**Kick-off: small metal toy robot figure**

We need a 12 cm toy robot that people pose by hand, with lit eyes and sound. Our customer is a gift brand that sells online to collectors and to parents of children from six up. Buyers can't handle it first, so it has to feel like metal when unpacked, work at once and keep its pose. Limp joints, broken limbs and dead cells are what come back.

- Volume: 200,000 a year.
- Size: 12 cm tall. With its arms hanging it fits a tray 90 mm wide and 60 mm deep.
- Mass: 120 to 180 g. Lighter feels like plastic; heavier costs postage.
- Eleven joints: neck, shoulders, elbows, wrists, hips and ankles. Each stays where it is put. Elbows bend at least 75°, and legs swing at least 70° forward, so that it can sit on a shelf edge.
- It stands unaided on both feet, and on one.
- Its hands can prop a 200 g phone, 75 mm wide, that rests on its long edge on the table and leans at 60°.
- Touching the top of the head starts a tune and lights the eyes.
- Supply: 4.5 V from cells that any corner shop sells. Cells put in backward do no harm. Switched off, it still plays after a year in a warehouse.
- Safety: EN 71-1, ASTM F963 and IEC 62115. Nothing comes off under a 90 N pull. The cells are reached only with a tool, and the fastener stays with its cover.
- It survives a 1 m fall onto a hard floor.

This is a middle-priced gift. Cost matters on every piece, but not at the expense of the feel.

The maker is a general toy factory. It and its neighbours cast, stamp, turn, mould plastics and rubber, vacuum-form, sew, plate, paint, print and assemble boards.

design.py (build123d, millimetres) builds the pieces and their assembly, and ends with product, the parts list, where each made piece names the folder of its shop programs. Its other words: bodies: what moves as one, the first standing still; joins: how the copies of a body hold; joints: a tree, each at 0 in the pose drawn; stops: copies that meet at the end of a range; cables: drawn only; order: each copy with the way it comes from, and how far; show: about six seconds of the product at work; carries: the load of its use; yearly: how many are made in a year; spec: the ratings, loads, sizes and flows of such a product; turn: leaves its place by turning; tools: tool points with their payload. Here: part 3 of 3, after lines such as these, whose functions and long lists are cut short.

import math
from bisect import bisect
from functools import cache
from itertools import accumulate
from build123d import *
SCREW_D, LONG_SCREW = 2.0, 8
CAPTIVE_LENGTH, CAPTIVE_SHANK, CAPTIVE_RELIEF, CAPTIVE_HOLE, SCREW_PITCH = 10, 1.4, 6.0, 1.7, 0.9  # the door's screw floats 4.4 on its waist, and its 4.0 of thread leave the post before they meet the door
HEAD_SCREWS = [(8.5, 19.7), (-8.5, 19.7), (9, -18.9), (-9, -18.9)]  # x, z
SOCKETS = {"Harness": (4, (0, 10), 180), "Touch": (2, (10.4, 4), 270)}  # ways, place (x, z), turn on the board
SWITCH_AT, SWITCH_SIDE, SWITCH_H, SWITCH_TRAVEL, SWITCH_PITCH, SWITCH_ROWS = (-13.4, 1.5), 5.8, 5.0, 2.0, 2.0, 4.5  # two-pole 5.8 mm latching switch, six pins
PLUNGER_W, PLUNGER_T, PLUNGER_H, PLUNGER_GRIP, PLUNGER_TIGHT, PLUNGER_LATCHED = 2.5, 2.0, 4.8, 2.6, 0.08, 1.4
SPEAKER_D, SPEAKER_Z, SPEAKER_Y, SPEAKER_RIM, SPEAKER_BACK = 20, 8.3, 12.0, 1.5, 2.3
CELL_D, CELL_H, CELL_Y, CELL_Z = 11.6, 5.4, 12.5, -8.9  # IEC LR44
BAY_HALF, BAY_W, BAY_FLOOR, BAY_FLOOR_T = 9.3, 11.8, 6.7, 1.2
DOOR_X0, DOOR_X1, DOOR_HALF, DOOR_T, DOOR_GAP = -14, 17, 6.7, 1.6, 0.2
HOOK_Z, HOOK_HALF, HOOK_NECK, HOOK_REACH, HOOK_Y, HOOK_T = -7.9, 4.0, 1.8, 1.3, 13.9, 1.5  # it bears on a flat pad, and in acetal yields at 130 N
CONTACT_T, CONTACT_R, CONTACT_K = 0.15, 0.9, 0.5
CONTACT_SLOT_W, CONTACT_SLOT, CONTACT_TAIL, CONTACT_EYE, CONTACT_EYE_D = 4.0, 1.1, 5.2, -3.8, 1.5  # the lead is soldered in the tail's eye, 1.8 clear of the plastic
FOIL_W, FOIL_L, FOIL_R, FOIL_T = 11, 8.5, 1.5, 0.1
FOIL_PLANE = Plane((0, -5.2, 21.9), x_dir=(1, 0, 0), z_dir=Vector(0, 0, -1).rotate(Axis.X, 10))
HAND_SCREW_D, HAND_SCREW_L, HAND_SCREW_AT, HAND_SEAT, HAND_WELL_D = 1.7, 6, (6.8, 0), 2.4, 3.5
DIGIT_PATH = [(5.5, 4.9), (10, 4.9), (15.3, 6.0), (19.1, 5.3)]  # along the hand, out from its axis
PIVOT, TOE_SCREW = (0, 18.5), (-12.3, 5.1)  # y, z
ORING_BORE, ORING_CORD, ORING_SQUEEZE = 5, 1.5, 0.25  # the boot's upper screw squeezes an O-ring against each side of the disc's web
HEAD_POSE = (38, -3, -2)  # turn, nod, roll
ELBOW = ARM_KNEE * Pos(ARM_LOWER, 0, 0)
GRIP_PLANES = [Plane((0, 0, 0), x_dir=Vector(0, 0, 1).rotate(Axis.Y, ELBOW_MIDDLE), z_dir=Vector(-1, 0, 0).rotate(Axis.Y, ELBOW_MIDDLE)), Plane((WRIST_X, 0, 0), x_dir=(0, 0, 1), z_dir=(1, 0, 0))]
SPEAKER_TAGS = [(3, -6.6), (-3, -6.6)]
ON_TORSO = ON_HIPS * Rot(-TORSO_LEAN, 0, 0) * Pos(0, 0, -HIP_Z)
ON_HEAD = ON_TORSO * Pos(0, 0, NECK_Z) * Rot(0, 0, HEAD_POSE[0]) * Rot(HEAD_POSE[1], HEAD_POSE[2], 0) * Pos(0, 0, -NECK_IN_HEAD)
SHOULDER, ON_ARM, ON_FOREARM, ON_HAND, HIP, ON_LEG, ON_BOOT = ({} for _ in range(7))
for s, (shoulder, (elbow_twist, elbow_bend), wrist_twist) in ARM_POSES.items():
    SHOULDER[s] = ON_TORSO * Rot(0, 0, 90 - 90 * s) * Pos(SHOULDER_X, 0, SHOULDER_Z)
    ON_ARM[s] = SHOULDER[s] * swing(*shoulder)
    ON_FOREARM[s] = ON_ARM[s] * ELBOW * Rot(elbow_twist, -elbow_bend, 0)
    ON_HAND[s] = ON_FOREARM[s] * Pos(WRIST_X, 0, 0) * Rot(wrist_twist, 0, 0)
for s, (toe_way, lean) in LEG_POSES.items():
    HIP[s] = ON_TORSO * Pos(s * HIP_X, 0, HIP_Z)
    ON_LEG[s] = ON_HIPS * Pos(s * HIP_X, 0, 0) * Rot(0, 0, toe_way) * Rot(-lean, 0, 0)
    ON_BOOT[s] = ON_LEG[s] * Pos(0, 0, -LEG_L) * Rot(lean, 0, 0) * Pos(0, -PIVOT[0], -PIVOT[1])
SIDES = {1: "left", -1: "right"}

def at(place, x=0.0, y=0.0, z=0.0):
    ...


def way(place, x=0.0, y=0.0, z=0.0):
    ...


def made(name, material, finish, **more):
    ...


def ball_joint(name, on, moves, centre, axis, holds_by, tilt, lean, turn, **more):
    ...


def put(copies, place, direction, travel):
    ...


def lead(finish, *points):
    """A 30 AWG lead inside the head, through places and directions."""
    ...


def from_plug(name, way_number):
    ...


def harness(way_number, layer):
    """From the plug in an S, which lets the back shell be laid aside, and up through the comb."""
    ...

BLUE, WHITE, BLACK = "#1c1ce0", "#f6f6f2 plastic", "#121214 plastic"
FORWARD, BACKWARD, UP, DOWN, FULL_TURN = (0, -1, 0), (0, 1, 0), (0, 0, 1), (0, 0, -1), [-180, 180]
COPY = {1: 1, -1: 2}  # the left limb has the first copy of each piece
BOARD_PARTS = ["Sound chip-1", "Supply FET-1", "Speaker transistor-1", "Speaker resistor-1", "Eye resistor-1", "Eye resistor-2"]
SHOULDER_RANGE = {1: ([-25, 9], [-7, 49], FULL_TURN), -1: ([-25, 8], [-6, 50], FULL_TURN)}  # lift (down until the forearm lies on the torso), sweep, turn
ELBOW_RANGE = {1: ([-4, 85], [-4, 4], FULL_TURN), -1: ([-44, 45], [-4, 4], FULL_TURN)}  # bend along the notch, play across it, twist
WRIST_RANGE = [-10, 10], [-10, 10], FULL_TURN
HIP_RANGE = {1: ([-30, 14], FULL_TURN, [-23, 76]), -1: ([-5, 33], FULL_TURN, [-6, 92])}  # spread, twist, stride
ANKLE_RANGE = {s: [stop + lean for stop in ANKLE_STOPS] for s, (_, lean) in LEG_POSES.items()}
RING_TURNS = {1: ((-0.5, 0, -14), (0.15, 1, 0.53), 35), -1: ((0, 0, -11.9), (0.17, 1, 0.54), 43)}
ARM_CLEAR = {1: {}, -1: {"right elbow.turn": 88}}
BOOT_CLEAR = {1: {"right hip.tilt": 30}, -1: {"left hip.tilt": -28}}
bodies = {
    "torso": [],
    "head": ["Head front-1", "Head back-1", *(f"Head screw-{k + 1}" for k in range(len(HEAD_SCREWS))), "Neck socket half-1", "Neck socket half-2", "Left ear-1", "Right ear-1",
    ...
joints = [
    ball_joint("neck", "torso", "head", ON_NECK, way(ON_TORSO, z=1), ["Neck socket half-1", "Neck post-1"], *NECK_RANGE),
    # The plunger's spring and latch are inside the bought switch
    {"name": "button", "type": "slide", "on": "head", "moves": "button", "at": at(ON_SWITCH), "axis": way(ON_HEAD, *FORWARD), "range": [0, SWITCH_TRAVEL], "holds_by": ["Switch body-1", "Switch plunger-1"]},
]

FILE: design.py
joins = [["Touch foil-1", "Head front-1", "glue"], ["Speaker-1", "Head back-1", "glue"], ["Switch body-1", "Board-1", "solder"], ["Button-1", "Switch plunger-1", "press"],
         *([part, "Board-1", "solder"] for part in BOARD_PARTS),
         *([f"{name} socket-1", "Board-1", "solder"] for name in SOCKETS), *([f"{name} plug-1", f"{name} socket-1", "press"] for name in SOCKETS)]
stops = [{"joint": "button", "at": SWITCH_TRAVEL, "between": ["Switch plunger-1", "Switch body-1"]}]
limb_groups = []
for s, side in SIDES.items():
    n, boot = COPY[s], f"{side.capitalize()} boot"
    orings, boot_screws, (elbow_ring, wrist_ring) = ([f"{name}-{2 * n - k}" for k in (1, 0)] for name in ("Ankle O-ring", "Boot screw", "Friction ring"))
    centre, axis, angle = RING_TURNS[s]
    threading = {"at": at(ON_ARM[s], *centre), "axis": way(ON_ARM[s], *Vector(axis).normalized()), "angle": angle}
    bodies |= {f"{side} upper arm": [f"Upper arm-{n}"], f"{side} forearm": [f"Forearm peg half-{n}", f"Forearm hole half-{n}", elbow_ring, wrist_ring],
               f"{side} hand": [f"Thumb half-{n}", f"Finger half-{n}", f"Hand screw-{n}"], f"{side} leg": [f"Leg-{n}"],
               f"{side} boot": [f"{boot} outer-1", f"{boot} inner-1", *orings, *boot_screws]}
    joints += [
        ball_joint(f"{side} shoulder", "torso", f"{side} upper arm", SHOULDER[s], way(SHOULDER[s], 1), [f"Shoulder liner half-{n}", f"Upper arm-{n}"], *SHOULDER_RANGE[s], after=ARM_CLEAR[s]),
        ball_joint(f"{side} elbow", f"{side} upper arm", f"{side} forearm", ON_FOREARM[s], way(ON_ARM[s] * ELBOW, 1), [elbow_ring, f"Upper arm-{n}"], *ELBOW_RANGE[s]),
        ball_joint(f"{side} wrist", f"{side} forearm", f"{side} hand", ON_HAND[s], way(ON_HAND[s], 1), [wrist_ring, f"Thumb half-{n}"], *WRIST_RANGE),
        ball_joint(f"{side} hip", "torso", f"{side} leg", HIP[s], way(ON_TORSO, -1), [f"Hip liner back-{n}", f"Leg-{n}"], *HIP_RANGE[s], after=BOOT_CLEAR[s], lifted=True),
        {"name": f"{side} ankle", "type": "hinge", "on": f"{side} leg", "moves": f"{side} boot", "at": at(ON_BOOT[s], 0, *PIVOT), "axis": way(ON_BOOT[s], -1), "range": ANKLE_RANGE[s],
         "holds_by": [orings[0], f"Leg-{n}"], "after": BOOT_CLEAR[s], "lifted": True},
    ]
    stops += [{"joint": f"{side} ankle", "at": end, "between": [f"Leg-{n}", f"{boot} outer-1"]} for end in ANKLE_RANGE[s]]
    joins += [[f"Forearm peg half-{n}", f"Forearm hole half-{n}", "glue"], [f"Eye LED-{n}", "Board-1", "solder"], [f"Contact-{n}", "Head back-1", "press"]]
    limb_groups += [
        {"group": f"{side} hand", "steps": [{"put": [f"Thumb half-{n}"]}, put([f"Finger half-{n}"], ON_HAND[s], BACKWARD, 15), put([f"Hand screw-{n}"], ON_HAND[s], BACKWARD, 15),
                                           put([wrist_ring], ON_FOREARM[s], -GRIP_PLANES[1].z_dir, 10)]},
        {"group": f"{side} link", "steps": [{"put": [f"Upper arm-{n}"]}, {**put([f"Shoulder ring-{n}"], ON_ARM[s] * ELBOW, (1, 0, 0), 20), "turn": threading},
                                           put([elbow_ring], ON_FOREARM[s], -GRIP_PLANES[0].z_dir, 10)]},
        {"group": f"{side} arm", "steps": [{"put": [f"Forearm peg half-{n}"]}, *(put([copy], ON_FOREARM[s], FORWARD, 25) for copy in (f"@{side} link", f"@{side} hand", f"Forearm hole half-{n}"))]},
        {"group": f"{side} leg", "steps": [{"put": [f"{boot} outer-1"]}, *(put(copies, ON_BOOT[s], (-s, 0, 0), 20) for copies in ([orings[0]], [f"Leg-{n}"], [orings[1]], [f"{boot} inner-1"], boot_screws))]},
    ]

product = {
    "name": "Metal toy robot, 12 cm",
    "yearly": 200000,

    "pieces": {
        **{name: piece for part in ("Torso front", "Torso back", "Left boot outer", "Left boot inner", "Right boot outer", "Right boot inner")
           for name, piece in made(part, "zinc", f"{BLUE} paint").items()},
        **{name: piece for part in ("Head front", "Head back", "Button", "Forearm peg half", "Forearm hole half")
           for name, piece in made(part, "ABS", WHITE).items()},
        **made("Left ear", "ABS", f"{BLUE} plastic"), **made("Right ear", "ABS", f"{BLUE} plastic"),
        **made("Cell door", "acetal (POM)", WHITE),  # for its hook
        **made("Bezel", "ABS", "silver paint"), **made("Visor", "PC", "#10141c clear"),
        **made("Eye carrier", "ABS", BLACK), **made("Friction ring", "TPU", BLACK), **made("Shoulder ring", "PA6", WHITE),
        **made("Upper arm", "acetal (POM)", BLACK), **made("Leg", "acetal (POM)", BLACK), **made("Neck post", "acetal (POM)", WHITE),
        **{name: piece for part in ("Shoulder liner half", "Hip liner half", "Hip liner mate", "Hip liner back", "Neck socket half")
           for name, piece in made(part, "TPU", WHITE).items()},
        **made("Finger half", "PVC", BLACK), **made("Thumb half", "PVC", BLACK),  # the tough, half-rigid grade for toys
        **made("Contact", "stainless spring steel 301", "nickel", flexible=True), **made("Board", "FR4", "green"),
        **made("Touch foil", "copper", "copper"),  # self-adhesive tape
        **{name: {"bought": f"TAPPING {SCREW_D:g}x{LONG_SCREW}"} for name in ("Torso screw", "Head screw", "Board screw", "Boot screw")},
        "Door screw": {"bought": f"captive thread-forming pan head screw {SCREW_D:g} x {CAPTIVE_LENGTH}", "finish": "zinc steel", "material": "steel", "grams": 0.25,
                       "threads": [{"male": True, "d": SCREW_D, "pitch": -SCREW_PITCH, "from": [0, 0, -CAPTIVE_RELIEF], "to": [0, 0, -CAPTIVE_LENGTH]}]},
        "Hand screw": {"bought": f"TAPPING {HAND_SCREW_D}x{HAND_SCREW_L}"},
        "Ankle O-ring": {"bought": f"ORING {ORING_BORE}x{ORING_CORD}"},
        **{f"{name} {part}": {"bought": f"Molex PicoBlade {part} {series}, {ways} ways, 1 A", "finish": "white plastic", "material": "PA6", "grams": 0.02 * ways}
           for name, (ways, *_) in SOCKETS.items() for part, series in (("socket", 53047), ("plug", 51021))},
        "Eye LED": {"bought": "LED 3", "finish": "blue"},
        "Sound chip": {"bought": "toy sound chip with touch input, SO-8", "finish": "black plastic", "material": "FR4", "grams": 0.08},
        "Supply FET": {"bought": "P-channel MOSFET 20 V, SOT-23", "finish": "black plastic", "material": "FR4", "grams": 0.01},
        "Speaker transistor": {"bought": "NPN transistor 0.5 A, SOT-23", "finish": "black plastic", "material": "FR4", "grams": 0.01},
        "Speaker resistor": {"bought": "chip resistor 47 ohm 0.125 W, 0805", "finish": "black plastic", "material": "FR4", "grams": 0.005},
        "Eye resistor": {"bought": "chip resistor 150 ohm 0.125 W, 0805", "finish": "black plastic", "material": "FR4", "grams": 0.005},
        "Cell": {"bought": "LR44 alkaline button cell 1.5 V", "finish": "nickel", "material": "steel", "grams": 2},
        "Speaker": {"bought": "speaker 20 mm 32 ohm 0.25 W", "finish": "zinc steel", "material": "steel", "grams": 2},
        "Switch body": {"bought": "latching push switch 5.8 x 5.8, 30 V 0.1 A", "finish": "black plastic", "material": "PA6", "grams": 0.25},
        "Switch plunger": {"bought": "latching push switch 5.8 x 5.8, 30 V 0.1 A", "finish": "white plastic", "material": "acetal (POM)", "grams": 0.05},
    },
    "bodies": bodies,
    "joins": joins,
    "joints": joints,
    "stops": stops,
    # One rail: three LR44 cells in series give 4.5 V behind about 9 ohm. It draws 40 mA in play, 62 at the peaks and 10 uA asleep. There is no motor, brake, encoder or stop button.
    # The red lead brings plus to the latching switch (0.1 A) and on through a P-FET, which blocks cells put in backward without a diode's drop; the black lead is the return.
    # The cells' own resistance holds a short circuit to about 0.5 A, so there is no fuse.
    # The sound chip drives the speaker through a transistor, 47 ohm and the two white leads (48 mA at the peaks), and each eye LED on the board through its resistor.
    # At the peaks the rail keeps 3.9 V and each eye 6 mA; with the cells down to 1.3 V, 3.4 V and 3 mA.
    # These four leads are soldered to the back shell's contacts and speaker, gripped in its comb, and end in one keyed plug.
    # The yellow lead joins the touch foil under the crown to the chip's sensing input, through a plug of its own. No lead crosses a joint.
    "cables": [
        *(lead(colour, *harness(way_number, 2), ((s * 4, 3.6, CELL_Z), (s, -0.2, 0)), ((s * (BAY_HALF - CONTACT_T), BAY_FLOOR + CONTACT_EYE, CELL_Z), (s, 0, 0)))
          for s, way_number, colour in ((-1, 1, "red plastic"), (1, 4, "black plastic"))),
        *(lead("white plastic", *harness(way_number, 1), ((x * 0.8, 4.8, -2.5), UP), ((x, SPEAKER_Y - 1.2, SPEAKER_Z + z), BACKWARD)) for way_number, (x, z) in zip((3, 2), SPEAKER_TAGS)),
        lead("yellow plastic", from_plug("Touch", 1), ((9, 1, 8), (-0.4, 0, 1)), ((4.8, -3.5, 16), (-0.2, -0.3, 1)), (FOIL_PLANE.from_local_coords((4, 0, FOIL_T)), UP)),
    ],
    "order": [
        *limb_groups,
        {"group": "board", "steps": [{"put": ["Board-1"]}, put(BOARD_PARTS, ON_HEAD, BACKWARD, 10), put(["Eye LED-1", "Eye LED-2"], ON_HEAD, FORWARD, 10), put(["Switch body-1", "Switch plunger-1"], ON_HEAD, BACKWARD, 10),
                                     put(["Harness socket-1", "Touch socket-1"], ON_HEAD, BACKWARD, 10)]},
        {"group": "back of the head", "steps": [{"put": ["Head back-1"]}, put(["Speaker-1"], ON_HEAD, FORWARD, 20), put(["Contact-1", "Contact-2"], ON_HEAD, BACKWARD, 25)]},
        {"group": "head", "steps": [
            {"put": ["Head front-1"]},
            *(put(copies, ON_HEAD, BACKWARD, 40) for copies in (
                ["Bezel-1"], ["Visor-1"], ["Touch foil-1"], ["Left ear-1", "Right ear-1"], ["Eye carrier-1"], ["@board"], ["Board screw-1", "Board screw-2"], ["Button-1"],
                ["Neck socket half-1"], ["Neck post-1"], ["Neck socket half-2"], ["Touch plug-1", "Harness plug-1"], ["@back of the head"],
                [f"Head screw-{k + 1}" for k in range(len(HEAD_SCREWS))], ["Cell-1"], ["Cell-2"], ["Cell-3"])),
            {**put(["Cell door-1"], ON_HEAD, BACKWARD, 30), "turn": {"at": at(ON_HEAD, DOOR_X0, HOOK_Y + 4.3, CELL_Z), "axis": way(ON_HEAD, *UP), "angle": 18}},
            put(["Door screw-1"], ON_HEAD, BACKWARD, 15)]},
        {"put": ["Torso front-1"]},
        *(put(copies, ON_TORSO, BACKWARD, 70) for copies in (
            ["Shoulder liner half-1", "Shoulder liner half-2", "Hip liner half-1", "Hip liner mate-1"], ["@left arm"], ["@right arm"], ["@left leg"], ["@right leg"], ["@head"],
            ["Shoulder liner half-3", "Shoulder liner half-4", "Hip liner back-1", "Hip liner back-2"], ["Torso back-1"], ["Torso screw-1", "Torso screw-2"])),
    ],
    "show": [
        {"move": {"button": SWITCH_TRAVEL}, "seconds": 0.3},
        {"light": True, "seconds": 0.4},
        {"move": {"button": PLUNGER_LATCHED, "neck.turn": -HEAD_POSE[0], "neck.lean": 8, "right shoulder.turn": 60, "right wrist.turn": -90}, "seconds": 0.7},
        {"move": {"left shoulder.turn": -110, "left elbow.tilt": 60, "left wrist.turn": 90, "right elbow.tilt": -35, "neck.lean": 0}, "seconds": 0.9},
        {"move": {"left elbow.tilt": 5, "left wrist.tilt": 8, "right elbow.tilt": 30, "neck.turn": -80, "left hip.tilt": -15, "left hip.turn": 17, "left ankle": -18}, "seconds": 0.8},
        {"move": {"left elbow.tilt": 60, "left wrist.tilt": 0, "neck.turn": -20, "left hip.tilt": 0, "left hip.turn": 0, "left ankle": 0}, "seconds": 0.8},
        {"move": {"right hip.turn": 40, "right ankle": -40, "left elbow.tilt": 0, "neck.turn": 0}, "seconds": 0.5},
        {"move": {"right hip.turn": 65, "right ankle": -20, "right shoulder.turn": -20, "neck.tilt": 10}, "seconds": 0.5},
        {"move": {"right hip.turn": 40, "right ankle": -40, "right shoulder.turn": 0, "neck.tilt": 0}, "seconds": 0.5},
        {"move": {"left shoulder.turn": 0, "left wrist.turn": 0, "right elbow.tilt": 0, "right wrist.turn": 0, "right hip.turn": 0, "right ankle": 0}, "seconds": 0.9},
    ],
    "tools": [{"on": f"Finger half-{COPY[s]}", "at": at(ON_HAND[s], DIGIT_PATH[2][0]), "payload_kg": 0.05} for s in SIDES],
    "carries": [{"on": ["Finger half-1", "Finger half-2"], "newtons": 1}],
    "spec": {"grams": 150, "size": [None, None, 120], "volts": 4.5},
}
